Hand-over after visiting a group of stroke clinics.

They need a soft robotic rehabilitation glove for the right hand, with its drive unit and an EEG headset. Patients who cannot move a hand should feel it close and open when they concentrate. We expect 2,000 sets a year.

**Hand**
- Bend from straight: 60° at the knuckle, 80° at the middle joint and 45° at the end joint; thumb 40° and 50°.
- Each fingertip must close against 0.3 kg. A full closing takes 5 s at most.
- Therapists want to leave single fingers out.
- Their standard hand has 38 and 35 mm between the joints of index and middle finger, 36 and 32 ring, 36 and 27 little, 29 thumb. Wrists measure 155 to 205 mm round, palms up to 220.
- At most 250 g on the hand, 1.2 kg for the set.

**Safety**
- A stop, a flat battery or switching off must leave the hand free.
- 8 mm of creepage between the electrodes and anything joined to a USB supply, as in IEC 60601-1.
- Dry rooms, IP20.

**Power and place**
- One-hour sessions from one 3.7 V lithium cell, recharged from 5 V USB. Drives rated at 16 W.
- The hand works up to 1 m from the unit.
- Everything on the table, plugs included, stands in 300 x 220 mm, 150 mm high.

**Trigger**
- Their engineers program an Arduino Uno (68.6 x 53.4 mm) and will keep changing the circuit round it, so it must be reached without tools.
- Headset data come by radio, with a wired link for rooms where radio is barred.

**Cost**
- EUR 250 a set from the factory, with tooling spread over three years.

**Our means**
- Assembly, sewing and electronics benches in house; regular suppliers for machining, sheet metal, castings, plastics and rubber moulding, printing, textiles, cutting, packaging, springs and catalogue parts.

# The design

**What a fingertip asks of a knuckle**

The hardest load is 0.3 kg on a straight index finger. From the knuckle to the middle of the fingertip I have 38 + 35 + 12 = 85 mm, so the knuckle needs 2.94 N x 0.085 m = 0.25 N m. In a half-bent finger the distance shrinks to about 74 mm and the need to 0.22 N m.

Motors on the hand lose at once: five servos of about 50 g use up the 250 g before there is any linkage. Cables from motors in a box keep the hand light, but a geared motor holds its position when power fails, and the hand must then be free. Air can simply be let out. One long tube per finger would bend between the joints too, and a smooth soft tube collapses under suction, which I need to open the hand. So I put one ribbed bellows over each joint, 14 in all, with stiff collars over the bones. Pressure lengthens a bellows and curls the finger; suction shortens it.

**Sizing the bellows**

The ribs are 16.5 mm across and the roots 11.5, which gives the air a mean diameter of 13.4 mm, or 141 mm². At 100 kPa that is 14.1 N. The air axis lies 16 mm above the middle of the cloth strip at the knuckle, 14.5 at the middle joint and 13.75 at the end joint: 0.226, 0.204 and 0.194 N m. With a mean diameter of 10.9 mm the knuckle would get 0.15 N m, too little.

The wall is 0.4 mm of soft PVC, and I estimate 0.42 N per mm for ten ribs. Moulded straight, a middle joint at 90° would stretch its bellows by 1.57 x 14.5 = 23 mm and lose 9.6 of its 14.1 N. I therefore mould the bellows half bent, in curls of 45, 65 and 40°. On a straight finger the knuckle's bellows is squeezed by 12.6 mm and helps with 5.3 N, or 0.085 N m, so there is 0.31 N m against 0.25.

A long bellows under pressure bows sideways; I estimate that this starts near 83 kPa, below working pressure. A flat blade on each inlet socket and collar reaches 14 mm into the next bellows and holds its middle.

At 28,000 bellows a year blow moulding suits, since it forms the inside of the ribs without a core. The sockets, collars and caps are injection moulded in ABS. Each PVC neck is solvent-cemented 5 mm deep. Most collars are 18 mm long; the thumb's and the little finger's second are 13, to match the shorter bones.

**Holding the thrust in cloth**

Something under the bellows must not stretch, or the finger is pushed longer and does not bend. That is a padded weave, one strip per joint, lapped and sewn. The strip is also the hinge, so no joint has a bearing. Elastic loops, 46 to 62 mm round when slack, tie each bone to its holder, and a hood closes each fingertip so that suction cannot pull the glove off.

A needle near a bellows would ruin it. So 19 small ABS anchors are sewn to the cloth first, like buttons, and the leak-tested actuators are cemented astride them afterwards. The palm stays open, because a stiff hand cannot be pushed into a closed glove. Three loop-faced straps close on hook patches. The thumb sits on its own gusset and follows the wearer's saddle joint.

**One pump, five fingers**

A solenoid valve for each finger would need five hoses to the hand, or valves and wires on it. The cost aim decides: one pump and one reversing valve for everything, and a bought quarter-turn stopcock at each finger. A plain stopcock would lock the air in a finger that is shut off, even after a stop. So a groove 2.6 mm wide and 0.9 mm deep is milled into each plug: when the stopcock is shut, it lets the finger's air out, and the finger rests half bent. The groove opens at 37° of the turn and the port closes at 48°, so no position seals the finger. A manifold on the back of the hand splits one 6.5 x 4 mm hose into five 5.5 x 3 mm tubes.

The pump is a two-head diaphragm type, 12 V and 1.1 A, 5 L/min, +100 and -90 kPa. With both valves the load is 12 x (1.1 + 0.15 + 0.06) = 15.7 W. The cell holds 3.7 x 3.4 = 12.6 Wh, only 47 minutes at 16 W. A pressure sensor therefore stops the pump at each end of a stroke; I estimate a mean of 4.4 W.

A relief valve opens at 120 kPa. The dump valve is open without current, and the stop switch cuts the 12 V supply, so a stop, a flat cell and switching off all vent the hose.

The hose plug locks with a quarter turn. In the socket's 7.4 mm bore it sees 43 mm² x 0.12 MPa = 5 N outwards, and a spring seats the lugs with 8 N against the 4 N of suction.

**A closed unit in a card box**

Pump, cell and charger sit in a moulded PC-ABS V0 case, 98 x 118 x 50 mm, flame-retardant because of the lithium cell. A wall inside keeps the pump's warm air from the cell. The trigger circuit stays within reach: controller and relay board on snap posts, breadboard and display on the rear wall.

For the box round them I compare a moulding with 2 mm card. A moulding of 245 x 145 x 110 mm would need the largest tool of the set, and each change of circuit may move a cut-out. Card is die-cut, folded and wrapped in paper, so a change costs a cutting die and a new laser file for the paper. That choice also follows from the cost aim.

Left open, the box would let a finger in from above and from the pump unit's side. A cover of clear 0.8 mm polycarbonate sheet, cut and folded, therefore rests on the rim over the circuit, and its leaf hangs down beside the pump unit. It lifts off by hand. The display is read through it, and its upper edge stands in a notch at the rear, beside the charging lead. The wired link's lead runs inside the box to its socket in the front wall; looped over the rim, it would hang about 55 mm out in front.

Leads leave the case through one grommet, with a cable tie behind it. In-line plugs for stop and charging, and the start lead's plug on the relay board, let the unit lift out. On the pump board, connectors of different sizes keep signal leads out of power sockets.

**Headset**

A polycarbonate band carries a two-part ABS pod with the EEG module and an AAA cell. The forehead electrode sits on a swinging arm of glass-filled nylon, held by friction under a 25 N wave washer. The wired link passes an opto-coupler on a small board with 8 mm free of copper beneath it. The electrodes are stainless steel, silver-plated so that their tags take solder.

**Assembly and service**

Sew everything; cement and leak-test each finger; cement the fingers on; then manifold, tubes and hose. The pump unit fills from above: pump, valves, cell and tubes, then the board on its posts, where its leads are plugged in before four screws close the lid and clamp the board. The headset's cell has a snap door.

**Check against the note**

- Bending angles: the joints are laid out for 70, 90 and 50°, thumb 45 and 60°. To be tested on hands.
- 0.3 kg: just reached by calculation as all joints curl together, with 0.226 against 0.22 N m at the half-bent knuckle and 0.135 against 0.128 at a fully bent middle joint. Margins of about 5 % or less are to be tested. Missed if the finger beyond the knuckle is held straight: past about 32° of knuckle bend there is less than the 0.25 N m needed, and at 70° only 0.18. The knuckles need wider bellows: (15.6 N for the load + 1.8 N for the stretch at 60°) / 0.1 MPa = 174 mm², so at least 15 mm mean diameter, and 16 mm (201 mm²) to leave about 15 % for the estimated stiffness. Closing time and the gaps between fingers must then be worked out again. Neither this nor any other change still asked for in this list is in the model that follows, and each of them holds up its release.
- Closing in 5 s: I estimate 4 s for 110 ml. To be tested.
- Single fingers left out: met, by stopcock.
- Hand free after a stop: met. Open fingers vent through the hose, and a finger that is shut off has already vented through its stopcock's groove. A stopcock left half turned leaks, and the other fingers then get less pressure.
- Joint spacing: met within 1 mm. Wrists: patterned for 140 to 230 mm, palms to 245. To be tried on.
- Mass: about 930 g without leads and 1,030 g with them, so 1.2 kg is met on estimate; glove about 170 g, against the 250 g allowed. To be weighed.
- Creepage of 8 mm: met across the opto-coupler's board; inside the pod the forehead electrode's insulated lead passes the link's solder joints at about 7 mm, so its insulation is to be tested. The opto-coupler's board must sit higher in the pod, and the lead and the link's cores be held in place, so that 8 mm remain, also between these cores and the headset's switch, which they now pass at about 3 mm. A loose jumper lead from the crown tape, in the colour of one of these cores, ends in a bare pin that can touch an electrode; it must go, or end in a covered socket.
- IP20: met by the pump unit, whose slots are under 4 mm wide, and by the trigger box, which carries 12 V at most and whose gaps stay under 12.5 mm: 12 mm at the USB lead's opening, and 10 mm between the cover's leaf and the rear wall. The warmth under the cover is to be tested.
- One hour: 12.6 / 4.4 = 2.9 h before converter losses, to be tested. Recharging at 0.5 A takes about 7 h, so overnight.
- 16 W: met, 15.7 W at the drives.
- Reach of 1 m: met behind the box, the hose is nearly 1.3 m. Not shown in front of it: from the rear socket the hose first climbs about 95 mm and crosses 190 mm, which leaves 1.0 m and no slack. It must be longer, and the closing time worked out with it.
- Table space: met over the box and its plugs, 245 x 190 mm, and 134 mm to the top of the hose's loop.
- Uno reached without tools, and radio: met.
- Closing and opening on concentration: not shown. The chain from electrodes to start relay is there; the Uno's program and its threshold have to be tried with patients.
- Wired link: missed as it stands. The opto-coupler and the sockets are there, but the two-core lead between headset and box has still to be added. So has a way to silence the EEG module's radio where radio is barred.
- EUR 250: not costed. One pump, hand valves and the card box serve it. Parts, bench hours and the tooling's share over 6,000 sets have to be added up before release.

Some weak spots remain. Suction opens a straight finger against only about 0.14 kg, so a strongly cramped hand will not open. Even 16 mm bellows at every joint would raise this to only about 0.25 kg (201 mm² x 0.09 MPa - 5.3 N = 12.8 N, 16 mm above the strip), and wider ones would rub between ring and little finger. I have to ask the clinics whether such hands must open too, for that takes another drive. All open fingers share one pressure, and nothing measures their angles. The card box cannot be wiped wet; if the clinics disinfect it that way, which I must ask too, it needs a film-laminated wrap with sealed edges, or a moulding after all.

design.py (build123d, millimetres) builds the pieces and their assembly, and ends with product, the parts list, where each made piece names the folder of its shop programs. Its other words: bodies: what moves as one, the first standing still; joins: how the copies of a body hold; joints: a tree, each at 0 in the pose drawn; after: joints that move first; holds_by: the pair that keeps a setting, or hand, or load; stops: copies that meet at the end of a range; springs: their two ends; cables: drawn only; order: each copy with the way it comes from, and how far; show: about six seconds of the product at work; flexes: a piece that bends as the hinge; slings: cloth or cord fast to two bodies; yearly: how many are made in a year; spec: the ratings, loads, sizes and flows of such a product; turn: leaves its place by turning; drives: what moves each axis; tools: tool points with their payload. Part 1 of 4:

FILE: design.py
"""Pneumatic hand rehabilitation glove (right hand) with its pump unit, trigger box and EEG headset."""

import math
from collections import namedtuple

from build123d import *


DRAFT, PIN_DRAFT = 0.6, 1.0  # small mouldings, and their cored holes
LEAD_IN = 0.4
ON_BASE = (Align.CENTER, Align.CENTER, Align.MIN)

# ---------------------------------------------------------------- glove: actuators
AXIS_H = 13.0  # air axis above the cloth, on which each holder's foot stands
RIB_D, ROOT_D, RIB_PITCH, CREST_R = 16.5, 11.5, 3.2, 0.7  # V-shaped ribs, with no land between them
BELLOWS_WALL = 0.4  # PVC of 95 Shore A: ten ribs give 0.42 N a mm, and stack to 14 mm
THRUST_D = 13.4  # the section on which the air pushes
NECK_L, CEMENT_PLAY = 5.0, 0.1  # each neck is solvent-cemented into a plain socket, up to its shoulder
LONG_RIBS, END_RIBS = 10, 7
BASE_CURL, END_CURL = 45, 40  # each bellows is moulded in the half-bent curl in which a hand rests
COLLAR_D, SOCKET_L, CAP_L, FOOT_W = 14.6, 14.0, 11.5, 10.4
COLLARS = {"Collar": 18.0, "Short collar": 13.0}  # the short ones, at the thumb and the little finger's middle bone
AIRWAY_D, BULKHEAD_T, AIR_HOLE_D, AIR_HOLE_UP = 10.4, 1.6, 4.0, 2.0
# A blade on each socket and collar reaches into the next bellows, and keeps its middle from squirming
GUIDE_L, GUIDE_W, GUIDE_T, GUIDE_DOWN, GUIDE_NOSE_R = 14.0, 8.2, 1.8, 1.8, 2.5
# An anchor is machine-sewn to the cloth like a four-hole button; the holder's foot is cemented astride it
ANCHOR_L, ANCHOR_W, ANCHOR_H, ANCHOR_WALL, STITCH_D, STITCH_PITCH, FOOT_STOP = 10.0, 7.3, 3.5, 1.1, 1.4, (4.0, 2.6), 1.5
TUBE_D, TUBE_BORE = 5.5, 3.0
LINK_DEEP, LINK_ROOM_D, LINK_NIPPLE_L = 7.5, 7.0, 5.0  # the tube from the valve goes on a sunk nipple, with room to swell
HOSE_D, HOSE_BORE, HOSE_SWELL_D = 6.5, 4.0, 8.0

# ---------------------------------------------------------------- glove: hand valves, catalogue stopcocks
VALVE_BACK = 8.0  # valve axis behind its socket
BARREL_D, BARREL_LOW, BARREL_TOP = 9.0, -4.4, 7.4
STEM_D, STEM_PLAY, PORT_D = 5.4, 0.04, 2.2
VENT_GROOVE_W, VENT_GROOVE_DEEP = 2.6, 0.9  # milled into the plug: it lets a shut finger's air out, and opens before the port has closed
BARB_D, BARB_NECK_D, BARB_END = 3.8, 3.5, 10.0
HEAD_D, WING_LOW, HANDLE_TOP, HANDLE_L, HANDLE_W = 11.0, BARREL_TOP + 0.1, 10.2, 23.0, 4.2
LUG_ANGLE, LUG_H, VALVE_TURN = 60, 2.0, 90  # quarter-turn stop

# ---------------------------------------------------------------- glove: manifold
MANIFOLD_W, MANIFOLD_H, MANIFOLD_R, MANIFOLD_WALL = 68.0, 15.0, 6.0, 1.8
RIM_L, BAND_L, BAND_T, BAND_PROUD = 2.0, 16.0, 1.3, 0.3  # the band is a coupling sleeve: shell and cap are each solvent-cemented 8 deep into it
SOLE_T, TOE_W, TOE_L, TOE_Y = 1.1, 4.0, 4.5, 28.0  # the band's sole is glued to the cloth, and ends in a toe on each side
CAP_WAIST, CAP_EAR = 22.5, 31.0  # from the front face
EAR_Y, NOTCH_IN, NOTCH_OUT = 26.0, 12.0, 20.0
OUTLET_PITCH, NIPPLE_L, NIPPLE_IN, SHROUD_D, SHROUD_L = 17.0, 6.0, 0.7, 8.6, 2.5

PLUG_BARB_L, PLUG_GRIP_D, PLUG_GRIP_L = 10.0, 9.0, 28.0  # plugged in, the grip stands 10 out of the box's rear wall
PLUG_NOSE_D, PLUG_NOSE_L, PLUG_BORES = 7.2, 14.0, (2.6, 2.2, 2.5, 3.1)
BAYONET_D, BAYONET_W, BAYONET_T, BAYONET_AT, BAYONET_PLAY = 10.4, 2.2, 1.8, 2.6, 0.2  # a push and a quarter turn lock it against the air's 5 N
DETENT_R, DETENT_H, RACE_WALL = 0.7, 0.5, 1.8  # a bead in each race, behind which the socket's spring seats the lug
# The locked plug squeezes it to 8.2 mm, where it pushes with 8 N against the suction's 4
PLUG_SPRING = {"wire": 0.55, "outer": 4.8, "active_coils": 5, "free_length": 12, "fitted_length": 12, "ends": "closed"}
GRIP_FLATS, GRIP_FLAT_AT, GRIP_FLAT_L = 7.6, 4.0, 10.0  # finger flats, in line with the lugs
SEAL_ID, SEAL_CORD, SEAL_GROOVE, SEAL_AT = 5.0, 1.5, 2.0, 7.5  # O-ring 5 x 1.5, squeezed 17 % in the socket; it seals only once the lugs are in

# ---------------------------------------------------------------- glove: cloth
# A cloth piece is a row of runs along X: a flat of that length, or a roll of that outside radius and turn. start, end: its two edges in Y.
Run = namedtuple("Run", "size turn start end")
Cloth = namedtuple("Cloth", "thick runs nose", defaults=(0,))
PANEL_T, STRIP_T, STRAP_T, TAPE_T = 2.0, 1.5, 1.5, 1.0
PANEL_FRONT, HEM_L, HEM_LEAN, SEAM_LAP = 16.0, 4.0, 94, 10.0
FAR_FLANK, FAR_LEAN = 20.5, 35  # the palm is open
# The thumb's gusset follows the wearer's saddle joint: it hangs in line with the hem on a hand, and folds under in an empty glove.
GUSSET_L, GUSSET_EDGES, GUSSET_NOSE, THUMB_LEAN, THUMB_FAN = 34.0, (-58.0, -14.0), 14.0, 54, 53
THUMB_CORNER_R, LITTLE_CORNER_R, CREASE_R = 9.0, 8.0, 15.0
INDEX_ROLL, MIDDLE_ROLL, RING_ROLL = 3, 6, 17  # arch of the back of the hand
INDEX_FACET, MIDDLE_FACET, RING_FACET = 22.5, 20.0, 39.0
CUFF = (-93.0, -98.0, -96.0, -88.0)  # wrist edge, from the thumb side to the little finger's
CUFF_BINDING_W, FRONT_BINDING_W = 7.0, 22.0
# Each strap is loop-faced all along, passes under the hand, and is laid on a hook patch on the other side: on the far flank, or on the thumb's gusset.
# The whole patch holds at any girth: wrists of 140 to 230 mm round, palms up to 245, and up to 265 over the ball of the thumb.
# rear edge; width; slope on leaving the far flank, and on reaching the thumb's side
Strap = namedtuple("Strap", "rear wide rise lean")
STRAPS = {"Wrist": Strap(-80.0, 20.0, 12, 45), "Thumb": Strap(GUSSET_EDGES[0], 20.0, 62, -48), "Web": Strap(0.0, 16.0, 116, 3)}
STRAP_R, STRAP_TAIL, HOOK_L, HOOK_T = 4.0, 70, 20.0, 1.5
WIDE_STRIP, SLIM_STRIP, TIP_STRIP = 12.5, 9.5, 5.0  # half widths
KNUCKLE_LAP, STRIP_LAPS = 22.0, {"Collar": 8.0, "Short collar": 6.0}  # how far a knuckle strip runs back under the panel, and each strip on under the next
# An elastic loop holds each bone of a finger to its collar or cap, and a hood closes the last loop over the fingertip.
LOOPS = {46: 7.0, 52: 10.0, 58: 7.0, 62: 10.0}  # girth when slack, which stretches by a third: width
LOOP_W, LOOP_R, LOOP_SEAM, HOOD_W = 18.0, 5.5, 0.4, 10.0
TAB_W, TAB_NECK, TAB_ROOT, TAB_R, TAB_TURN, TAB_FLARE, TAB_L = 21.0, 10.0, 5.0, 3.0, 110, 2.5, 12.0  # pull tab on the index finger's middle loop

HAND = Pos(133.5, -179.5, 73) * Rot(0, 0, 230) * Rot(0, -24, 0)  # X towards the knuckles, Y towards the thumb
# run of the back panel; place across and along it; fan; curl of the long bellows; collars; loops;
# edges of the knuckle strip at its tail, where it leaves the panel, at the bellows and at the collar; lean of the valve
Finger = namedtuple("Finger", "run across along fan curls collars loops edges lean")
TWO_COLLARS = ("Collar", "Collar")
FINGERS = {
    "index": Finger(2, 7.5, 1.5, 0, (BASE_CURL, 45), TWO_COLLARS, (62, 52, 52), ((-15, 7), (-15, 7), (-15, 14), (-15, 13)), -30),
    "middle": Finger(4, 12.0, 3.0, -5, (BASE_CURL, 45), TWO_COLLARS, (62, 52, 52), ((-9, 11.5), (-11, 13.5), (-12, 14), (-13.5, 14.5)), -22),
    "ring": Finger(6, 11.0, -4.0, -17, (BASE_CURL, 65), TWO_COLLARS, (62, 52, 52), ((-10, 11), (-10, 13.5), (-10, 13.5), (-9.5, 13)), -32),
    "little": Finger(6, 34.0, 2.0, -16, (BASE_CURL, 65), ("Collar", "Short collar"), (52, 46, 46), ((-6, 10), (-3, 10), (-8, 10), (-9.5, 9.5)), -65),
    "thumb": Finger(None, 24.0, -31.0, THUMB_FAN, (BASE_CURL,), ("Short collar",), (58, 52), ((-6, 9), (-9, 9), (-9.5, 9.5), (-9.5, 9.5)), 90),
}
# name, full flexion from straight, degrees a second, depth of its strip under the nearer holder and under the further one
FINGER_AXES = (("base", 70, 35, (TAPE_T + PANEL_T, STRIP_T)), ("middle", 90, 45, (0, STRIP_T)), ("end", 50, 25, (0, 0)))
THUMB_AXES = (("base", 45, 25, (PANEL_T, STRIP_T)), ("end", 60, 30, (0, 0)))
PUMP_KPA, RELIEF_KPA = 100, 120
MANIFOLD_ACROSS, MANIFOLD_ALONG = 22.0, -48.5  # on the middle finger's run of the back panel

# ---------------------------------------------------------------- pump unit
UNIT = Pos(52.5, 63, 5)
CASE_W, CASE_L, CASE_H, CASE_R, CASE_SPLIT, CASE_WALL, CASE_DRAFT = 98.0, 118.0, 50.0, 28.0, 30.0, 2.2, 2
CASE_FOOT_R, CASE_TOP_R, TOP_PANEL_IN, TOP_PANEL_DEEP = 4.0, 5.0, 7.0, 0.4
TONGUE_W, TONGUE_H = 1.0, 1.5
CASE_SCREWS = [(x, y) for x in (-39.5, 39.5) for y in (-24, 24)]  # they also clamp the board, between the base's posts and the lid's bosses
BOARD_PIP_D, BOARD_PIP_OFF = 1.8, 5.3  # two pips, on ribs beside the posts, place the board while its leads are plugged in
UNIT_PAD, UNIT_PADS = (25.0, 25.0, 3.0), [(0, -32), (0, 32)]  # hook-and-loop pads keep the unit in line with the box's hose hole
FEET = [(x, y) for x in (-27, 27) for y in (-40, 40)]
VENT_PITCH, VENT_L, VENT_W, VENT_ROWS, VENTS = 4.5, 10.0, 2.0, 7, [(-28, 11), (28, 11)]
# Notches in the rims: the cell's bay breathes at the front, the pump's on the right and at the rear, where the warm air leaves through the lid too
RIM_VENT_W, RIM_VENT_PITCH, VENT_DRAFT, BASE_VENT_H, LID_VENT_H = 1.6, 5.5, 3, 18.0, 11.0
REAR_VENTS = [s * (12.5 + k * RIM_VENT_PITCH) for s in (-1, 1) for k in range(3)]
FRONT_VENTS, SIDE_VENTS = [[k * RIM_VENT_PITCH for k in steps] for steps in (range(-3, 4), (-5, -4, -3, -2, -1, 4, 5))]
PARTITION_Y, PARTITION_T, LEAD_NOTCH_X, LEAD_NOTCH_W = -31.5, 2.0, 29.0, 4.0  # a wall keeps the pump's warm air from the cell
KEYS = [(14, 2), (27, 22), (27, -9)]  # touch keys: power, faster, slower
KEY_D, KEY_SPRING_D = 9.0, 7.0
LAMP_AT, LAMP_D = (14, -7), 3.0  # light pipe over the status lamp
FOAM_T, PAD_R = 2.0, 2.0
PUMP_W, PUMP_L, PUMP_T, PUMP_Y = 67.1, 61.4, 22.9, -29.0
PUMP_HEAD_L, PUMP_STAGGER, PUMP_CRANK_L, MOTOR_D = 23.0, 4.5, 25.0, 22.0
PUMP_PORT_X, PUMP_PORT_Z, SMALL_BARB_D, SMALL_BARB_L, SMALL_BORE = 30.5, 4.45, 3.2, 6.0, 1.4
PUMP_Z = CASE_WALL + FOAM_T + PUMP_T / 2
MOUNT_Y, MOUNT_L, MOUNT_D, MOUNT_SQUEEZE = 11.0, 16.0, 26.0, 0.3  # a rubber sleeve is stretched onto the motor, and clamped into a cradle
SADDLE_W, SADDLE_T, SADDLE_HOLE_X = 12.0, 0.8, 18.5
DUMP_AT, DUMP_SIZE, DUMP_PORT_Y = (-39.0, 5.0), (10.0, 20.0, 12.0), 6.0
TEE_HALF = 2.5
INNER_D, INNER_BORE = 4.4, 2.4  # silicone tube
AIR_Y = 46.0
SOLENOID_L, SOLENOID_W, SOLENOID_PORT_X = 44.0, 14.0, 16.0
CELL_D, CELL_L, CELL_Y, CELL_PLAY, CRADLE_X = 19.0, 68.0, -42.5, 0.3, 26.0
CELL_Z = CASE_WALL + FOAM_T + CELL_D / 2 - 0.2
SOCKET_X, AIR_SOCKET_D, AIR_SOCKET_L, AIR_FLANGE_D, AIR_BORE, AIR_CHAMBER_D = 2.0, 11.0, 18.0, 15.0, 7.4, 6.6
SPRING_SEAT_L, SPRING_GRIP = 1.5, 0.1  # the spring's end coil is pressed into the chamber's floor
CRUSH_RIBS, CRUSH_RIB_R, CRUSH_RIB_H = 3, 0.3, 0.1  # in that seat; the coil bites into them
RELIEF_X, SENSOR_AT = 21.0, (20.0, 24.0)
GROMMET_Y, GROMMET_SEAT_D, GROMMET_BORE = 8.0, 9.5, 7.0
PCB_T, BOARD_CORNER_R, BOARD_HOLE_D = 1.6, 2.0, 3.2
PUMP_BOARD_W, PUMP_BOARD_L, PUMP_BOARD_Z = 87.0, 74.0, 38.6
PUMP_BOARD_WAIST, PUMP_BOARD_NOTCH = 68.0, 34.0  # the leads pass through a notch in each side
# The stop's plug fits no other socket, and the two signal plugs fit none that carries power
# reference: piece, middle of the pins, way in which the mouth faces
PUMP_BOARD_PLUGS = {
    "J1": ("Cell plug", (-14, -23), -90),
    "J2": ("Plug 2-way", (-18, 27.5), 90),
    "J3": ("Plug 2-way", (-7, 27.5), 90),
    "J4": ("Plug 3-way", (6, 27.5), 90),
    "J5": ("Signal plug", (-24.5, 11), 180),
    "J6": ("Plug 4-way", (-24.5, -1), 180),
    "J7": ("Plug 2-way", (17, -27.5), -90),
    "J11": ("Plug 2-way", (-24.5, -12), 180),
    "J12": ("Signal plug", (6.5, -27.5), -90),
}
XH_PITCH, XH_H, XH_FRONT, XH_BACK = 2.5, 6.1, 10.0, 2.3  # JST XH, side entry, with its plug in
PH_PITCH, PH_H, PH_FRONT, PH_BACK = 2.0, 4.8, 8.2, 1.4  # JST PH, likewise
XT30_PITCH, XT30_HOLE_D = 5.0, 1.9

# ---------------------------------------------------------------- box and trigger
BOX_L, BOX_W, BOX_H, BOARD_T, PAPER_T, TURN_IN = 245.0, 145.0, 110.0, 2.0, 0.5, 17.0
WALL_TOP = BOX_H - BOARD_T / 2 - PAPER_T
INSIDE = PAPER_T + BOARD_T
FOLD_R = 2 * BOARD_T  # outside of the folds at the floor
FLAP_SHORT, CUT_R = 3.5, 1.0
FRONT_CUTS = {"stop": (119.5, 14.5, 11.0, 7.0), "usb": (174.0, 14.0, 13.0, 12.0), "slot": (200.0, 54.0, 50.0, 5.0)}  # x, z, wide, high
HOSE_PORT = (UNIT.position.X + SOCKET_X, UNIT.position.Z + CASE_SPLIT, 12.0)  # x, z, diameter: in line with the air socket
STOP_SCREW_D, STOP_SCREW_AT = 2.2, (5.2, -2.8)  # two screws close the switch's bezel
# A clear folded sheet rests on the rim over the circuit, and its leaf hangs down beside the pump unit
COVER_X, COVER_T, COVER_FOLD_R, COVER_IN = 102.6, 0.8, 2.0, 1.2
COVER_LEAF, COVER_GAP = (4.0, 132.5, 6.0), (22.0, 104.0, 46.0)  # from, to, and height of the lower edge; the pump unit's side stands in the gap
COVER_NOTCH = [(231.7, 135.5), (203.5, 135.5), (203.5, 125.0), (195.5, 125.0)]  # for the display's upper edge and the charge lead
POST_H = 6.0
UNO_L, UNO_W, UNO_USB_Y, PIN_PITCH = 68.6, 53.4, 38.1, 2.54  # Arduino Uno R3
UNO_HOLES = [(14.0, 2.5), (15.3, 50.7), (66.1, 7.6), (66.1, 35.5)]
UNO = Pos(209.5, 71, BOARD_T + POST_H) * Rot(0, 0, 90)
HEADER_H = 8.5
HEADERS = {"high": (10, 18.8, 50.8), "low": (8, 45.7, 50.8), "power": (8, 27.9, 2.5), "analog": (6, 50.8, 2.5)}  # ways, first pin
RELAY_BOARD_W, RELAY_BOARD_L = 46.0, 44.0
RELAY_BOARD = Pos(129, 83, BOARD_T + POST_H)
RELAY_BOARD_HOLES = [(x, y) for x in (-19, 19) for y in (-18, 18)]
RELAY_AT, RELAY_SIZE = (-2.0, -7.0), (19.0, 15.5, 15.5)
RELAY_BOARD_PLUGS = {"J1": ("Plug 3-way", (15, -3), -90), "J2": ("Plug 2-way", (-10, 12), 90)}
BREAD_L, BREAD_H, BREAD_T, BREAD_COLUMNS, BREAD_ROWS = 134.0, 34.0, 8.5, 50, 5
BREADBOARD = Pos(174, BOX_W - INSIDE, 51) * Rot(90, 0, 0)
# The wired tap's pull-up, DIN 0207, bridges the breadboard's tap column and its 5 V column
RESISTOR_D, RESISTOR_L, RESISTOR_UP, RESISTOR_LEG, PULL_UP_COLUMNS = 2.3, 6.3, 2.0, 6.0, (29, 33)
DISPLAY_W, DISPLAY_L = 28.0, 48.0
DISPLAY = Pos(217, BOX_W - INSIDE - PAPER_T, 95) * Rot(90, 0, 0)
RADIO = Pos(116, BOX_W - INSIDE, 79) * Rot(90, 0, 0)
JUMPER_L, JUMPER_W, JUMPER_PIN, PIN_GRIP, JUMPER_D = 14.0, 2.5, 0.64, 0.6, 1.4
USB_A = Pos(16.5, -22.5, 4) * Rot(0, 0, -54)
CHARGE_USB = Pos(90, 225, 4) * Rot(0, 0, -15)
USB_BODY_L, USB_RIBS, USB_RIB_PITCH = 36.0, 4, 2.8
# In-line plugs on the box's floor let the pump unit be lifted out
STOP_PLUG_SIZE, CHARGE_JACK_L, CHARGE_JACK_W, CHARGE_JACK_H = (24.0, 8.0, 6.0), 40.0, 13.0, 7.5
STOP_PLUG, CHARGE_JACK = Pos(138, 36, BOARD_T), Pos(136, 52, BOARD_T + CHARGE_JACK_H / 2)
HARNESS_PLUG, HARNESS_PLUG_SIZE = Pos(220, 84, BOARD_T) * Rot(0, 0, 90), (22.0, 12.0, 8.0)
TAP_LEAD_D, TAP_L, TAP_TAIL = 3.0, 21.0, Pos(0, 5, 0) * Rot(0, 0, 90)  # the tail points into the box

# ---------------------------------------------------------------- headset
POD = Pos(-26, 22, 0) * Rot(0, 0, 5)  # the shells part on X = 0
POD_HALF, POD_WALL, POD_DRAFT = 8.0, 1.6, 3
POD_OUTLINE = [(2, 14, 3), (32, 0, 20), (123, 0, 8), (123, 49, 5), (72, 46, 60), (2, 38, 3)]  # Y, Z, corner radius
POD_SCREWS = [(12, 26), (115, 9), (115, 41)]
BAND_Z, BAND_W, BAND_THICK, BAND_TONGUE, BAND_EYE_D = 26.0, 17.0, 2.6, 15.0, 4.8
BAND_RIB_T, BAND_PLAY = 1.1, 0.1  # a rib through the outer shell's front boss keeps the band's tongue down on the inner shell's boss
BAND_ARCS = [(60.0, 66), (69.0, 179)]
TEMPLE_W, TEMPLE_H, TEMPLE_T, TEMPLE_SLOT, TEMPLE_BLEND = 22.0, 52.0, 3.6, (8.0, 35.0), 4.0
WRAPS = {"side": (0, 6, 50, 7.0), "crown": (1, 14, 44, 4.0)}  # arc, from, to, bulge on the inner side
TAP_PLUGS = {"side": (0.85, 4, -25), "crown": (0.15, 4, -100)}  # share of the wrap's length, height, heading
ARM_PIVOT, ARM_STEM, ARM_ARC, ARM_HEAD_L, ARM_LIFT = (30.0, 18.0), 41.0, (66.0, 97), 30.0, 90
ARM_W, ARM_H, ARM_HEAD_W, ARM_HEAD_H = 5.0, 7.0, 7.0, 13.0
ARM_X = POD_HALF + 0.6 + ARM_W / 2
HUB_D, ARM_PIN_D, ARM_ROOT_H, ARM_TAIL, STOP_R = 18.0, 10.0, 9.0, 13.0, 16.0
WAVE_D, WAVE_H = 15.0, 0.8  # the wave washer is 1.6 high when free, and presses with 25 N
ARM_CAP_T, ARM_PIP_D, ARM_PIP_R = 1.8, 1.6, 3.7  # two pips key the cap, so that the arm can't turn the screw
ELECTRODE_D, ELECTRODE_T, ELECTRODE_AT = 10.0, 0.5, 21.0
TAG_W, TAG_H, TAG_AT, TAG_HOLE_D, TAG_HOLE_Z, TAG_SLOT = 2.4, 3.8, 5.2, 0.8, 2.6, 3.0  # each electrode's solder tag, bent up at its rim
FERRULE_L, FERRULE_WALL, SENSE_LEAD_D = 2.5, 0.9, 0.9  # a ferrule is crimped onto each electrode lead behind the hole that it passes, and takes any pull
LEAD_GROMMET_D, LEAD_GROMMET_LIP = 3.2, 0.9
# An opto-coupler with 8 mm of creepage stands between the electrodes' circuit and the wired tap
ISOLATOR_L, ISOLATOR_W, ISOLATOR_AT, ISOLATOR_WIRES, WIRE_PITCH, WIRE_HOLE_D = 26.0, 10.0, (30.0, 15.0), 10.5, 3.6, 0.6
CLIP = Pos(-75, 151, 9.6) * Rot(0, 0, 8) * Rot(-18, 0, 0)
CLIP_HEAD_D, CLIP_TAIL_W, CLIP_PAD, CLIP_TAIL, CLIP_GAP, CLIP_T = 15.0, 12.0, 15.0, 11.0, 4.0, 2.0
CLIP_RIB_L, CLIP_RIB_H = 3.0, 0.7  # thumb rib across the tail
CLIP_PIN_D, CLIP_SPRING_AT, CLIP_OPEN = 2.0, 6.5, 30
POD_SWITCH_Y, POD_LAMP_Y, EAR_LEADS, TAP_LEAD_Z = 24.0, 34.0, (107.0, 28.0), 31.0
DOOR_FRONT, DOOR_REAR, DOOR_H, DOOR_T, DOOR_PLAY, DOOR_LEDGE = 44.8, 100.0, 15.0, 1.8, 0.2, 1.2  # cell door, in the side that faces the box
LATCH_W, LATCH_T, LATCH_DEEP, LATCH_BARB, DOOR_TONGUE = 6.0, 1.5, 8.5, 0.9, 1.5  # about 4 N frees it
NAIL_L, NAIL_DEEP = 4.0, 0.7  # notch before the flush latch
AAA_Y, AAA_Z = 76.0, 12.0
AAA_D, AAA_L, AAA_BAY, AAA_AT = 10.3, 44.3, 10.7, 6.2


# ================================================================ shared sketches and paths
def profile(points, height=0.0):
    """A closed outline of (x, radius) points, to revolve about an axis along X at that height."""
    with BuildSketch(Plane.XY.offset(height)) as s:
        with BuildLine():
            Polyline(*points, close=True)
        make_face()
    return s.sketch


def upright(points):
    """A closed outline of (radius, z) points, to revolve about Z."""
    with BuildSketch(Plane.XZ) as s:
        with BuildLine():
            Polyline(*points, close=True)
        make_face()
    return s.sketch


def rounded(plane, w, h, r):
    with BuildSketch(plane) as s:
        RectangleRounded(w, h, r)
    return s.sketch


def outline(plane, corners):
    """A polygon of (x, y, corner radius)."""
    with BuildSketch(plane) as s:
        with BuildLine():
            Polyline(*[c[:2] for c in corners], close=True)
        make_face()
        for x, y, r in corners:
            if r:
                fillet(s.vertices().sort_by_distance((x, y, 0))[0], r)
    return s.sketch


def slope(degrees):
    return math.tan(math.radians(degrees))


def spot(frame, x=0.0, y=0.0, z=0.0):
    return (frame * Pos(x, y, z)).position


def way(frame, x=0.0, y=0.0, z=0.0):
    return spot(frame, x, y, z) - frame.position


def curl(radius, turn):
    """From the start of a roll to its end; a positive turn curls down."""
    r = math.copysign(radius, turn)
    return Pos(0, 0, -r) * Rot(0, turn, 0) * Pos(0, 0, r)


def stations(cloth):
    frames = [Location()]
    for run in cloth.runs:
        frames.append(frames[-1] * (curl(run.size, run.turn) if run.turn else Pos(run.size, 0, 0)))
    return frames


def flat_corners(cloth, k):
    """The corners (x, y, radius) of a flat run; a last one may end round."""
    run = cloth.runs[k]
    nose = cloth.nose if k == len(cloth.runs) - 1 else 0
    return [(0, run.start[0], 0), (run.size, run.end[0], nose), (run.size, run.end[1], nose), (0, run.start[1], 0)]


def make_cloth(cloth):
    with BuildPart() as p:
        for k, (run, at) in enumerate(zip(cloth.runs, stations(cloth))):
            if not run.turn:
                extrude(outline(Plane(at), flat_corners(cloth, k)), cloth.thick, dir=way(at, z=-1))
                continue
            steps = 0 if run.start == run.end else 4
            for n in range(steps + 1):
                share = n / max(steps, 1)
                y0, y1 = (a + (b - a) * share for a, b in zip(run.start, run.end))
                with BuildSketch(Plane(at * curl(run.size, run.turn * share) * Plane.YZ.location)):
                    with Locations((y0, -cloth.thick)):
                        Rectangle(y1 - y0, cloth.thick, align=Align.MIN)
            if steps:
                loft()
            else:
                side = math.copysign(1, run.turn)
                revolve(axis=Axis(spot(at, z=-side * run.size), way(at, y=side)), revolution_arc=abs(run.turn))
    return p.part


def make_tube(d, bore, start, via, end, ease=5.0):
    """A length of tube. start, end: (point, direction, length on its barb); it rounds the corners via as widely as it can."""
    (a, da, la), (b, db, lb) = [(Vector(p), Vector(v), n) for p, v, n in (start, end)]
    first, last = a + da * la, b - db * lb
    corners = [first + da * ease, *map(Vector, via), last - db * ease] if ease else [*map(Vector, via)]
    around = [first * 2 - corners[0], *corners, last * 2 - corners[-1]]
    with BuildPart() as p:
        with BuildLine() as path:
            here = a
            for before, corner, after in zip(around, corners, around[2:]):
                reach = min((corner - before).length, (after - corner).length) / 2
                coming, going = (corner - before).normalized(), (after - corner).normalized()
                if (corner - coming * reach - here).length > 1e-4:
                    Line(here, corner - coming * reach)
                here = corner + going * reach
                TangentArc(corner - coming * reach, here, tangent=coming)
            Line(here, b)
        with BuildSketch(Plane(a, z_dir=da)):
            Circle(d / 2)
            Circle(bore / 2, mode=Mode.SUBTRACT)
        sweep(path=path.wire())
    return p.part


def make_straight_tube(d, bore, length):
    with BuildPart() as p:
        with BuildSketch(Plane.YZ):
            Circle(d / 2)
            Circle(bore / 2, mode=Mode.SUBTRACT)
        extrude(amount=length)
    return p.part


# ================================================================ glove: cloth
def back_panel_runs():
    thumb, index, middle, little = [(rear, PANEL_FRONT) for rear in CUFF]
    return [
        Run(HEM_L, 0, thumb, thumb),
        Run(THUMB_CORNER_R, 180 - HEM_LEAN + INDEX_ROLL, thumb, thumb),
        Run(INDEX_FACET, 0, thumb, index),
        Run(CREASE_R, MIDDLE_ROLL - INDEX_ROLL, index, index),
        Run(MIDDLE_FACET, 0, index, middle),
        Run(CREASE_R, RING_ROLL - MIDDLE_ROLL, middle, middle),
        Run(RING_FACET, 0, middle, little),
        Run(LITTLE_CORNER_R, 180 - FAR_LEAN - RING_ROLL, little, little),
        Run(FAR_FLANK, 0, little, little),
    ]


def binding(edges):
    """A tape along the back panel, round both corners. edges: its own, from the panel's."""
    return Cloth(TAPE_T, [Run(r.size + TAPE_T * bool(r.turn), r.turn, edges(*r.start), edges(*r.end)) for r in BACK_PANEL.runs[1:8]])


def webbing(thick, wide, runs):
    return Cloth(thick, [Run(size, turn, (-wide / 2, wide / 2), (-wide / 2, wide / 2)) for size, turn in runs])


def gusset_runs():
    """From its free edge, whose front corner is cut square to the thumb, into the back panel's corner."""
    rear, front = GUSSET_EDGES
    plain = ((GUSSET_L - GUSSET_NOSE, 0), (GUSSET_R, 180 - THUMB_LEAN + INDEX_ROLL), (SEAM_LAP, 0))
    return [Run(GUSSET_NOSE, 0, (rear, front - GUSSET_NOSE * slope(THUMB_FAN)), GUSSET_EDGES), *[Run(size, turn, GUSSET_EDGES, GUSSET_EDGES) for size, turn in plain]]


GUSSET_R = THUMB_CORNER_R - PANEL_T
BACK_PANEL, THUMB_GUSSET = Cloth(PANEL_T, back_panel_runs()), Cloth(PANEL_T, gusset_runs())
PANEL = HAND * Rot(INDEX_ROLL, 0, 0) * Pos(0, 11.5, 0) * Rot(0, 0, -90) * stations(BACK_PANEL)[2].inverse()
FACETS = [PANEL * at for at in stations(BACK_PANEL)]
CORNER_SEAM = FACETS[2] * Pos(0, 0, -PANEL_T)
GUSSET = CORNER_SEAM * stations(THUMB_GUSSET)[3].inverse()
STRAP_TAIL_R = LITTLE_CORNER_R + HOOK_T + STRAP_T


def strap_seat(name, on):
    return on * Pos(0, STRAPS[name].rear + STRAPS[name].wide / 2, 0)


def hook_place(name):
    return strap_seat(name, GUSSET if name == "Thumb" else FACETS[8]) * Pos(HOOK_L / 2, 0, 0)


def strap_place(name):
    if name == "Thumb":
        return strap_seat(name, FACETS[9]) * Pos(-SEAM_LAP, 0, STRAP_T)
    return strap_seat(name, FACETS[8]) * Pos(0, 0, HOOK_T + STRAP_T) * curl(STRAP_TAIL_R, STRAP_TAIL).inverse()


def strap(name):
    s = STRAPS[name]
    if name == "Thumb":
        first, last, end = [(SEAM_LAP, 0)], [(STRAP_R, THUMB_LEAN - s.lean), (HOOK_L + SEAM_LAP, 0)], GUSSET * Pos(HOOK_L + SEAM_LAP, 0, HOOK_T + STRAP_T)
    else:
        first, last, end = [(STRAP_TAIL_R, STRAP_TAIL), (FAR_FLANK, 0)], [(GUSSET_R, 180 - s.lean + INDEX_ROLL)], CORNER_SEAM
    first, bend = [*first, (STRAP_R, FAR_LEAN + s.rise)], s.lean - s.rise
    bent = strap_place(name) * stations(webbing(STRAP_T, s.wide, first))[-1] * curl(STRAP_R, bend)
    left = (bent.inverse() * end * stations(webbing(STRAP_T, s.wide, last))[-1].inverse()).position
    under = left.Z / math.sin(math.radians(bend))
    return webbing(STRAP_T, s.wide, [*first, (under, 0), (STRAP_R, bend), (left.X - under * math.cos(math.radians(bend)), 0), *last])


def make_hook_tape(wide):
    with BuildPart() as p:
        extrude(rounded(Plane.XY, HOOK_L, wide, PAD_R), HOOK_T)
    return p.part


def roll_radius(ribs, turn):
    """Of a bellows' curl, at the level of the holders' feet."""
    return ribs * RIB_PITCH / math.radians(turn) - AXIS_H


# The blue cloth is a padded polyester weave that doesn't stretch along the finger: it takes back each bellows' thrust.
# The finger panel is pieced from one strip for each joint, lapped and sewn under the collars and the back panel
WIDE_EDGES, SLIM_EDGES, TIP_EDGES, NECK_EDGES = [(-half, half) for half in (WIDE_STRIP, SLIM_STRIP, TIP_STRIP, TAB_NECK / 2)]
TAB_EDGES = (TAB_NECK / 2 - TAB_W, TAB_NECK / 2)
# curl, edges, collar at its far end
MIDDLE_STRIPS = {"Finger strip 45": (45, WIDE_EDGES, "Collar"), "Finger strip 65": (65, SLIM_EDGES, "Collar"), "Little finger strip": (65, SLIM_EDGES, "Short collar")}
TIP_STRIPS = {"Collar": "Fingertip strip", "Short collar": "Short fingertip strip"}  # by the collar at its near end
LOOP_FLAT = LOOP_W - 2 * LOOP_R


def strip_bend(turn, near, far):
    """The radius with which a strip passes under a long bellows from one depth to the other, and the flat that it needs at the deeper end."""
    drop = abs(near - far)
    return roll_radius(LONG_RIBS, turn) - min(near, far) - drop / (1 - math.cos(math.radians(turn))), drop / slope(turn / 2)


def knuckle_strip(name):
    f = FINGERS[name]
    tail, front, root, knuckle = f.edges
    radius, flat = strip_bend(BASE_CURL, *(THUMB_AXES if name == "thumb" else FINGER_AXES)[0][3])
    edges = WIDE_EDGES if f.curls[1:] == (45,) else SLIM_EDGES
    return Cloth(STRIP_T, [Run(KNUCKLE_LAP, 0, tail, front), Run(flat, 0, front, root), Run(radius, BASE_CURL, root, knuckle), Run(STRIP_LAPS[f.collars[0]], 0, knuckle, edges)])


def middle_strip(turn, edges, collar):
    radius, flat = strip_bend(turn, *FINGER_AXES[1][3])
    return Cloth(STRIP_T, [Run(COLLARS["Collar"], 0, edges, edges), Run(radius, turn, edges, edges), Run(flat + STRIP_LAPS[collar], 0, edges, SLIM_EDGES)])


def tip_strip(collar):
    """It ends in a tongue inside the last loop."""
    return Cloth(STRIP_T, [Run(COLLARS[collar], 0, SLIM_EDGES, SLIM_EDGES), Run(roll_radius(END_RIBS, END_CURL), END_CURL, SLIM_EDGES, TIP_EDGES), Run(CAP_L, 0, TIP_EDGES, TIP_EDGES)])


def loop_side(girth):
    return (girth - 2 * math.pi * (LOOP_R - TAPE_T)) / 2 - LOOP_FLAT


def loop_depth(girth):
    return 2 * LOOP_R + loop_side(girth)


def finger_loop(girth):
    lip, side, corner = ((LOOP_FLAT - LOOP_SEAM) / 2, 0), (loop_side(girth), 0), (LOOP_R, 90)
    return webbing(TAPE_T, LOOPS[girth], [lip, corner, side, corner, (LOOP_FLAT, 0), corner, side, corner, lip])


def tip_hood(girth):
    """Round the fingertip; it laps the strip's tongue above and the last loop below, since suction pulls on these seams."""
    return webbing(TAPE_T, HOOD_W, [(LOOPS[girth], 0), ((loop_depth(girth) - STRIP_T) / 2 - TAPE_T, 180), (LOOPS[girth], 0)])


CLOTHS = {
    "Back panel": BACK_PANEL,
    "Thumb gusset": THUMB_GUSSET,
    "Cuff binding": binding(lambda rear, front: (rear, rear + CUFF_BINDING_W)),
    "Front binding": binding(lambda rear, front: (front - FRONT_BINDING_W, front)),
    **{f"{name} strap": strap(name) for name in STRAPS},
    **{f"{name.title()} knuckle strip": knuckle_strip(name) for name in FINGERS},
    **{name: middle_strip(*sizes) for name, sizes in MIDDLE_STRIPS.items()},
    **{name: tip_strip(collar) for collar, name in TIP_STRIPS.items()},
    **{f"Finger loop {girth}": finger_loop(girth) for girth in LOOPS},
    **{f"Tip hood {girth}": tip_hood(girth) for girth in sorted({f.loops[-1] for f in FINGERS.values()})},
    "Index tab": Cloth(STRIP_T, [Run(TAB_ROOT, 0, NECK_EDGES, NECK_EDGES), Run(TAB_R, -TAB_TURN, NECK_EDGES, NECK_EDGES), Run(TAB_FLARE, 0, NECK_EDGES, TAB_EDGES), Run(TAB_L, 0, TAB_EDGES, TAB_EDGES)], nose=TAB_W / 2 - 1),
}


# ================================================================ glove: actuators
AIR_AXIS = Axis((0, 0, AXIS_H), (1, 0, 0))
ROOT_R = CREST_R - BELLOWS_WALL
CREST_AT, ROOT_AT = RIB_D / 2 - CREST_R, ROOT_D / 2 + ROOT_R
RIB_LEAN = math.atan2(RIB_PITCH / 2, CREST_AT - ROOT_AT) - math.asin((CREST_R + ROOT_R) / math.hypot(RIB_PITCH / 2, CREST_AT - ROOT_AT))


def fold_edge(centre, r):
    """Where a crest (r > 0) or a root (r < 0) runs into its flank: along the air axis, and out from it."""
    return abs(r) * math.cos(RIB_LEAN), centre + r * math.sin(RIB_LEAN)


def make_fold(centre, r, neck=0.0):
    """The slice of a bellows' form at a crest or a root; at either end, half a root with the neck, which runs on by that much."""
    x, y = fold_edge(centre, r)
    x = -x if neck > 0 else x
    with BuildPart() as p:
        with BuildSketch(Plane.XY.offset(AXIS_H)):
            with BuildLine():
                if neck:
                    TangentArc((0, centre + r), (x, y), tangent=(x, 0))
                    Polyline((x, y), (x, 0), (neck, 0), (neck, centre + r), (0, centre + r))
                else:
                    ThreePointArc((-x, y), (0, centre + r), (x, y))
                    Polyline((x, y), (x, 0), (-x, 0), (-x, y))
            make_face()
        revolve(axis=AIR_AXIS)
    return p.part


def make_bellows_form(ribs, turn, inside):
    """The solid form of a bellows' skin, or of the room in it: roots and crests along the curl, with a flank from each to the next."""
    wall = BELLOWS_WALL * inside
    folds = [(ROOT_AT, -ROOT_R - wall), (CREST_AT, CREST_R - wall)]
    places = [curl(roll_radius(ribs, turn), turn * k / (2 * ribs)) if k else Location() for k in range(2 * ribs + 1)]

    def rim(k, side):
        x, y = fold_edge(*folds[k % 2])
        with BuildSketch(Plane(places[k] * Pos(side * x, 0, AXIS_H) * Plane.YZ.location)) as s:
            Circle(y)
        return s.sketch

    with BuildPart() as p:
        slices = [at * make_fold(*folds[k % 2], {0: -NECK_L, 2 * ribs: NECK_L}.get(k, 0)) for k, at in enumerate(places)]
        flanks = [loft([rim(k, 1), rim(k + 1, -1)], mode=Mode.PRIVATE) for k in range(2 * ribs)]
        add(slices + flanks)
    return p.part


def make_bellows(ribs, turn):
    with BuildPart() as p:
        add(make_bellows_form(ribs, turn, False))
        add(make_bellows_form(ribs, turn, True), mode=Mode.SUBTRACT)
    return p.part


BELLOWS = {"Bellows 45": (LONG_RIBS, 45), "Bellows 65": (LONG_RIBS, 65), "End bellows": (END_RIBS, END_CURL)}


def saddle(sole=0.0):
    """Round on top, with a narrow foot on the cloth."""
    with BuildSketch(Plane.YZ) as s:
        with Locations((0, AXIS_H)):
            Circle(COLLAR_D / 2)
        with Locations((0, sole)):
            Rectangle(FOOT_W, AXIS_H - sole, align=(Align.CENTER, Align.MIN))
        fillet(s.vertices().group_by(Axis.Y)[1], 1)
    return s.sketch


def make_foot_channel(root, mouth):
    """Parts a foot into two legs, which stand astride the anchor; it widens from its root to its mouth."""
    side, top = (ANCHOR_W + CEMENT_PLAY) / 2, AXIS_H - COLLAR_D / 2 - 0.2
    with BuildPart() as p:
        extrude(outline(Plane.YZ.offset(root), [(-side, -1, 0), (side, -1, 0), (side, top + 1, 0), (0, top, 0), (-side, top + 1, 0)]), abs(mouth - root), dir=(mouth - root, 0, 0), taper=-DRAFT)
    return p.part


def make_guide(root, face):
    """The blade, from a holder's bulkhead to beyond its face."""
    with BuildPart() as p:
        with BuildSketch(Plane.YZ.offset(root)):
            with Locations((0, AXIS_H - GUIDE_DOWN)):
                Rectangle(GUIDE_W, GUIDE_T)
        extrude(amount=face + GUIDE_L - root, taper=DRAFT)
        fillet(p.faces().sort_by(Axis.X)[-1].edges().filter_by(Axis.Z), GUIDE_NOSE_R)
        fillet([edge for edge in p.edges() if edge.length > GUIDE_T + 0.1 and edge.center().X > root + 0.1], GUIDE_T / 3)
    return p.part


def neck_socket(x, into, deep):
    """From the face at x: lead-in, the neck's seat, its shoulder, and the air way to that depth."""
    seat, way_r = (ROOT_D + CEMENT_PLAY) / 2, AIRWAY_D / 2
    mouth = seat + NECK_L * slope(DRAFT)
    steps = [(0, 0), (0, mouth + 0.3), (LEAD_IN, mouth), (NECK_L, seat), (NECK_L, way_r), (deep, way_r - (deep - NECK_L) * slope(PIN_DRAFT)), (deep, 0)]
    return profile([(x + into * u, r) for u, r in steps], AXIS_H)


def make_collar(name):
    half = COLLARS[name] / 2
    with BuildPart() as p:
        extrude(Pos(half, 0, 0) * saddle(), half, both=True, taper=DRAFT)
        for x, into in ((0, 1), (2 * half, -1)):
            revolve(neck_socket(x, into, half - BULKHEAD_T / 2), AIR_AXIS, mode=Mode.SUBTRACT)
            add(make_foot_channel(half, x), mode=Mode.SUBTRACT)
        with BuildSketch(Plane.YZ.offset(half)):
            with Locations((0, AXIS_H + AIR_HOLE_UP)):
                Circle(AIR_HOLE_D / 2)
        extrude(amount=BULKHEAD_T / 2, both=True, taper=-PIN_DRAFT, mode=Mode.SUBTRACT)
        add(make_guide(half + BULKHEAD_T / 2, 2 * half))
    return p.part


SOCKET_FLOOR = SOCKET_L - NECK_L - 0.2


def make_inlet_socket():
    room, tip, nipple, bore = LINK_ROOM_D / 2, LINK_DEEP - LINK_NIPPLE_L, BARB_D / 2, TUBE_BORE / 2 - NIPPLE_IN
    lean = LINK_DEEP * slope(PIN_DRAFT)
    with BuildPart() as p:
        extrude(saddle(), SOCKET_L, taper=DRAFT)
        revolve(neck_socket(SOCKET_L, -1, SOCKET_L - SOCKET_FLOOR), AIR_AXIS, mode=Mode.SUBTRACT)
        sunk = [(0, 0), (0, room + lean), (LINK_DEEP, room), (LINK_DEEP, nipple), (tip + LEAD_IN, nipple - 0.05), (tip, nipple - 0.25), (tip, bore + 0.05), (SOCKET_L - NECK_L, bore), (SOCKET_L - NECK_L, 0)]
        revolve(profile(sunk, AXIS_H), AIR_AXIS, mode=Mode.SUBTRACT)
        coring = [(0, room + 1.2), (LINK_DEEP - 1.5, room + 1.2 + lean), (LINK_DEEP - 1.5, ROOT_D / 2 + 0.2 - lean), (0, ROOT_D / 2 + 0.2)]
        revolve(profile(coring, AXIS_H), AIR_AXIS, mode=Mode.SUBTRACT)
        for root, mouth in ((ANCHOR_L, 0), (ANCHOR_L + FOOT_STOP, SOCKET_L)):  # the wall between them takes the thrust to the anchor
            add(make_foot_channel(root, mouth), mode=Mode.SUBTRACT)
        add(make_guide(SOCKET_FLOOR, SOCKET_L))
    return p.part


def make_tip_cap():
    with BuildPart() as p:
        extrude(saddle(TAPE_T), CAP_L, taper=DRAFT)
        fillet(p.faces().sort_by(Axis.X)[-1].edges(), 0.8)
        revolve(neck_socket(0, 1, CAP_L - BULKHEAD_T), AIR_AXIS, mode=Mode.SUBTRACT)
        add(make_foot_channel(FOOT_STOP, CAP_L), mode=Mode.SUBTRACT)
    return p.part


def make_anchor():
    with BuildPart() as p:
        extrude(rounded(Plane.XY, ANCHOR_L, ANCHOR_W, 1), ANCHOR_H, taper=DRAFT)
        chamfer(p.faces().sort_by(Axis.Z)[-1].edges(), LEAD_IN)
        extrude(rounded(Plane.XY.offset(ANCHOR_WALL), ANCHOR_L - 2 * ANCHOR_WALL, ANCHOR_W - 2 * ANCHOR_WALL, 0.5), ANCHOR_H, taper=-PIN_DRAFT, mode=Mode.SUBTRACT)
        with BuildSketch():
            with GridLocations(*STITCH_PITCH, 2, 2):
                Circle(STITCH_D / 2)
        extrude(amount=ANCHOR_WALL, taper=-3, mode=Mode.SUBTRACT)
    return p.part


# ================================================================ glove: valves, manifold, plug
def sector(r0, r1, z0, z1, start):
    with BuildSketch(Plane.XZ.rotated((0, 0, start))) as s:
        with Locations((r0, z0)):
            Rectangle(r1 - r0, z1 - z0, align=Align.MIN)
    return s.sketch


def make_valve_body():
    r = BARREL_D / 2
    with BuildPart() as p:
        revolve(upright([(0, BARREL_LOW), (r - 0.1, BARREL_LOW), (r, 0), (r - 0.1, BARREL_TOP), (0, BARREL_TOP)]), Axis.Z)
        for s in (-1, 1):
            barb = [(0, 0), (0, BARB_NECK_D / 2), (BARB_END - 3, BARB_NECK_D / 2), (BARB_END - 3, BARB_D / 2), (BARB_END, BARB_NECK_D / 2 - 0.05), (BARB_END, 0)]
            revolve(profile([(s * x, y) for x, y in barb]), Axis.X)
        Cylinder((STEM_D + STEM_PLAY) / 2, 2 * BARREL_TOP, mode=Mode.SUBTRACT)
        Cylinder(PORT_D / 2, 2 * BARB_END, rotation=(0, 90, 0), mode=Mode.SUBTRACT)
        revolve(sector(1, r + 1, BARREL_TOP - LUG_H - 0.2, BARREL_TOP, -LUG_ANGLE / 2), Axis.Z, LUG_ANGLE + VALVE_TURN, mode=Mode.SUBTRACT)
    return p.part


def make_valve_plug():
    head, r, bead = HEAD_D / 2, STEM_D / 2, BARREL_LOW - 0.05
    with BuildPart() as p:
        stem = [(0, bead - 1.5), (r - 0.2, bead - 1.5), (r + 0.5, bead - 0.4), (r + 0.5, bead), (r, bead), (r, WING_LOW)]
        revolve(upright(stem + [(head, WING_LOW), (head - 0.1, HANDLE_TOP - 0.9), (head - 1.2, HANDLE_TOP), (0, HANDLE_TOP)]), Axis.Z)
        with BuildSketch(Plane.XY.offset(WING_LOW)):
            SlotOverall(HANDLE_L, HANDLE_W)
        extrude(amount=HANDLE_TOP - WING_LOW - 0.3, taper=5)
        revolve(sector(1, BARREL_D / 2, BARREL_TOP - LUG_H, WING_LOW, -LUG_ANGLE / 2), Axis.Z, LUG_ANGLE)
        Cylinder(PORT_D / 2, HEAD_D, rotation=(0, 90, 0), mode=Mode.SUBTRACT)
        with Locations((0, VENT_GROOVE_DEEP - r, PORT_D / 2)):  # a quarter turn brings it to the finger's port; it runs out at the stem's end
            Box(VENT_GROOVE_W, 2 * r, 2 * HEAD_D, align=(Align.CENTER, Align.MAX, Align.MAX), mode=Mode.SUBTRACT)
    return p.part


OUTLETS = [OUTLET_PITCH * k for k in (1.5, 0.5, -0.5, -1.5)]  # index to little finger
BAND_MIDDLE, BAND_REAR, SPIGOT_L = -RIM_L - BAND_L / 2, -RIM_L - BAND_L, BAND_L / 2 - 0.1
SPIGOT_LEAN = SPIGOT_L * slope(DRAFT)

def manifold_section(x, inset):
    return rounded(Plane.YZ.offset(x), MANIFOLD_W - 2 * inset, MANIFOLD_H - 2 * inset, MANIFOLD_R - inset)


def manifold_port(x, y, out, tube, bore):
    """A tapered nipple, 0.8 over the tube's bore, in a short shroud."""
    mouth = tube / 2 + 0.3
    rim = max(SHROUD_D / 2, mouth + 1.2)
    points = [(-0.5, 0), (NIPPLE_L, 0), (NIPPLE_L, bore / 2 + 0.3), (0, bore / 2 + 0.4), (0, mouth), (SHROUD_L, mouth + 0.1), (SHROUD_L, rim - 0.3), (0, rim), (-0.5, rim)]
    return profile([(x + out * u, y + r) for u, r in points])


def manifold_bore(x, y, out, bore):
    r = bore / 2 - NIPPLE_IN
    points = [(NIPPLE_L, 0), (NIPPLE_L, r), (-RIM_L, r + (NIPPLE_L + RIM_L) * slope(DRAFT)), (-RIM_L, 0)]
    return profile([(x + out * u, y + r) for u, r in points])


def make_spigot(root, way_in):
    """What goes into the band, from its shoulder."""
    end = root + way_in * SPIGOT_L
    with BuildPart() as p:
        loft([manifold_section(root, BAND_T), manifold_section(end - way_in * LEAD_IN, BAND_T + SPIGOT_LEAN), manifold_section(end, BAND_T + SPIGOT_LEAN + LEAD_IN)], ruled=True)
    return p.part


def make_manifold_shell():
    with BuildPart() as p:
        loft([manifold_section(-RIM_L, 0), manifold_section(0, 0.3)])
        add(make_spigot(-RIM_L, -1))
        loft([manifold_section(BAND_MIDDLE, BAND_T + MANIFOLD_WALL - 0.1), manifold_section(-MANIFOLD_WALL, BAND_T + MANIFOLD_WALL)], mode=Mode.SUBTRACT)
        for y in OUTLETS:
            revolve(manifold_port(0, y, 1, TUBE_D, TUBE_BORE), Axis((0, y, 0), (1, 0, 0)))
            revolve(manifold_bore(0, y, 1, TUBE_BORE), Axis((0, y, 0), (1, 0, 0)), mode=Mode.SUBTRACT)
    return p.part


def make_manifold_band():
    bore = BAND_T - CEMENT_PLAY / 2
    with BuildPart() as p:
        loft([manifold_section(BAND_REAR, 2 * SPIGOT_LEAN - BAND_PROUD), manifold_section(-RIM_L, -BAND_PROUD)])
        underside = Plane((-RIM_L, 0, -MANIFOLD_H / 2 - BAND_PROUD - SOLE_T), Plane.YZ.x_dir, Plane.YZ.z_dir)
        with BuildSketch(underside):
            Rectangle(2 * TOE_Y + TOE_W, 2 * SOLE_T, align=(Align.CENTER, Align.MIN))
        extrude(amount=-BAND_L, taper=DRAFT)
        with BuildSketch(underside):
            with GridLocations(2 * TOE_Y, 0, 2, 1):
                Rectangle(TOE_W, SOLE_T, align=(Align.CENTER, Align.MIN))
        extrude(amount=TOE_L, taper=DRAFT)
        loft([manifold_section(BAND_REAR, bore), manifold_section(BAND_MIDDLE, bore + SPIGOT_LEAN), manifold_section(-RIM_L, bore)], ruled=True, mode=Mode.SUBTRACT)
    return p.part


def cap_notch(inset):
    """The hollow between the cap's two ears."""
    floor, top = -CAP_WAIST + inset, -CAP_EAR - 1 + inset
    return outline(Plane.XY, [(floor, -NOTCH_IN - inset / 2, 4), (floor, NOTCH_IN + inset / 2, 4), (top, NOTCH_OUT + inset / 2, 0), (-CAP_EAR - 3, NOTCH_OUT + inset / 2, 0), (-CAP_EAR - 3, -NOTCH_OUT - inset / 2, 0), (top, -NOTCH_OUT - inset / 2, 0)])


def make_cap_room():
    with BuildPart() as p:
        loft([manifold_section(-CAP_EAR + MANIFOLD_WALL, BAND_T + MANIFOLD_WALL - 0.05), manifold_section(BAND_MIDDLE, BAND_T + MANIFOLD_WALL - 0.3)])
        extrude(cap_notch(MANIFOLD_WALL), MANIFOLD_H, both=True, mode=Mode.SUBTRACT)
    return p.part


EAR_PORTS = ((-EAR_Y, HOSE_D, HOSE_BORE), (EAR_Y, TUBE_D, TUBE_BORE))


def make_manifold_cap():
    with BuildPart() as p:
        loft([manifold_section(-CAP_EAR, 1.0), manifold_section(BAND_REAR, 0)])
        extrude(cap_notch(0), MANIFOLD_H, both=True, mode=Mode.SUBTRACT)
        add(make_spigot(BAND_REAR, 1))
        add(make_cap_room(), mode=Mode.SUBTRACT)
        for y, tube, bore in EAR_PORTS:
            revolve(manifold_port(-CAP_EAR, y, -1, tube, bore), Axis((0, y, 0), (1, 0, 0)))
            revolve(manifold_bore(-CAP_EAR, y, -1, bore), Axis((0, y, 0), (1, 0, 0)), mode=Mode.SUBTRACT)
    return p.part


def make_hose_plug():
    grip, nose, tip = PLUG_GRIP_D / 2, PLUG_NOSE_D / 2, PLUG_GRIP_L + PLUG_NOSE_L
    seal, barb = PLUG_GRIP_L + SEAL_AT, HOSE_BORE / 2
    with BuildPart() as p:
        revolve(profile([
            (-PLUG_BARB_L, 0), (-PLUG_BARB_L, barb + 0.1), (-5, barb + 0.45), (-5, barb + 0.2), (0, barb + 0.2), (0, grip - 1), (2, grip), (PLUG_GRIP_L - 0.5, grip), (PLUG_GRIP_L, grip - 0.3), (PLUG_GRIP_L, nose),
            (seal - SEAL_GROOVE / 2, nose), (seal - SEAL_GROOVE / 2, SEAL_ID / 2), (seal + SEAL_GROOVE / 2, SEAL_ID / 2), (seal + SEAL_GROOVE / 2, nose), (tip - 0.8, nose), (tip, nose - 0.6), (tip, 0),
        ]), Axis.X)
        with BuildSketch(Plane.YZ.offset(PLUG_GRIP_L + BAYONET_AT)):
            Rectangle(BAYONET_W, BAYONET_D)
            Circle(BAYONET_D / 2, mode=Mode.INTERSECT)
        extrude(amount=BAYONET_T)
        for s in (-1, 1):
            flat = [(GRIP_FLAT_AT, GRIP_FLATS / 2), (GRIP_FLAT_AT + GRIP_FLAT_L, GRIP_FLATS / 2), (GRIP_FLAT_AT + GRIP_FLAT_L + 3, grip + 0.5), (GRIP_FLAT_AT - 2, grip + 0.5)]
            extrude(outline(Plane.XZ, [(x, s * z, 0) for x, z in flat]), grip, both=True, mode=Mode.SUBTRACT)
        bore = [(x, d / 2) for x, d in zip((-PLUG_BARB_L, PLUG_GRIP_L / 2, PLUG_GRIP_L / 2, tip), PLUG_BORES)]
        revolve(profile([(-PLUG_BARB_L, 0), *bore, (tip, 0)]), Axis.X, mode=Mode.SUBTRACT)
    return p.part


def make_o_ring():
    with BuildPart() as p:
        Torus((SEAL_ID + SEAL_CORD) / 2, SEAL_CORD / 2)
    return p.part


# ================================================================ glove: where everything lies
Item = namedtuple("Item", "piece at copy")
Link = namedtuple("Link", "joint turn most speed lever pivot bellows strip holder anchor loop")
COPIES = {}


def put(piece, at):
    """Notes one more copy of a piece."""
    COPIES.setdefault(piece, []).append(at)
    return Item(piece, at, f"{piece}-{len(COPIES[piece])}")


def lay_finger(name):
    f = FINGERS[name]
    at = (FACETS[f.run] if f.run else GUSSET) * Pos(f.across, f.along, TAPE_T if f.run else 0) * Rot(0, 0, 90 + f.fan)
    valve = at * Pos(-VALVE_BACK, 0, AXIS_H) * Rot(f.lean, 0, 0)
    parts = {"socket": put("Inlet socket", at), "anchor": put("Anchor", at * Pos(ANCHOR_L / 2, 0, 0)), "link": put("Link tube", at * Pos(LINK_DEEP - LINK_L, 0, AXIS_H)),
             "valve": put("Valve body", valve), "plug": put("Valve plug", valve), "links": []}
    at = at * Pos(SOCKET_L, 0, 0)
    for (joint, most, speed, depths), turn, collar, girth in zip(THUMB_AXES if name == "thumb" else FINGER_AXES, (*f.curls, END_CURL), (*f.collars, "Tip cap"), f.loops):
        last = joint == "end"
        cloth = f"{name.title()} knuckle strip" if joint == "base" else TIP_STRIPS[f.collars[-1]] if last else next(n for n, s in MIDDLE_STRIPS.items() if (s[0], s[2]) == (turn, collar))
        radius = roll_radius(END_RIBS if last else LONG_RIBS, turn)
        bellows = put("End bellows" if last else f"Bellows {turn}", at)
        strip = put(cloth, at * Pos(-CLOTHS[cloth].runs[0].size, 0, -depths[0]))
        # The strip is the hinge: it keeps its length, and bends about its middle.
        depth = (sum(depths) + STRIP_T) / 2
        half = (radius - depth) * math.radians(turn) / 2
        pivot = at * Pos(half, 0, half / slope(turn / 2) - radius)
        at = at * curl(radius, turn)
        holder = put(collar, at)
        at = at * Pos(CAP_L if last else COLLARS[collar], 0, 0)
        anchor = put("Anchor", at * Pos(-ANCHOR_L / 2, 0, TAPE_T if last else 0))
        loop = put(f"Finger loop {girth}", at * Pos(-LOOPS[girth] / 2, LOOP_SEAM / 2, TAPE_T if last else -STRIP_T) * Rot(0, 0, 90))
        parts["links"].append(Link(f"{name} {joint}", turn, most, speed, AXIS_H + depth, pivot, bellows, strip, holder, anchor, loop))
    parts["hood"] = put(f"Tip hood {girth}", at * Pos(-LOOPS[girth], 0, -STRIP_T))
    return parts


LINK_L = LINK_DEEP + VALVE_BACK - BARREL_D / 2
GLOVE = {name: lay_finger(name) for name in FINGERS}
INDEX_TAB = GLOVE["index"]["links"][1].anchor.at * Pos(0, LOOP_W / 2 + STRIP_T, -STRIP_T - (loop_depth(FINGERS["index"].loops[1]) + TAB_ROOT) / 2) * Rot(-90, 0, -90)
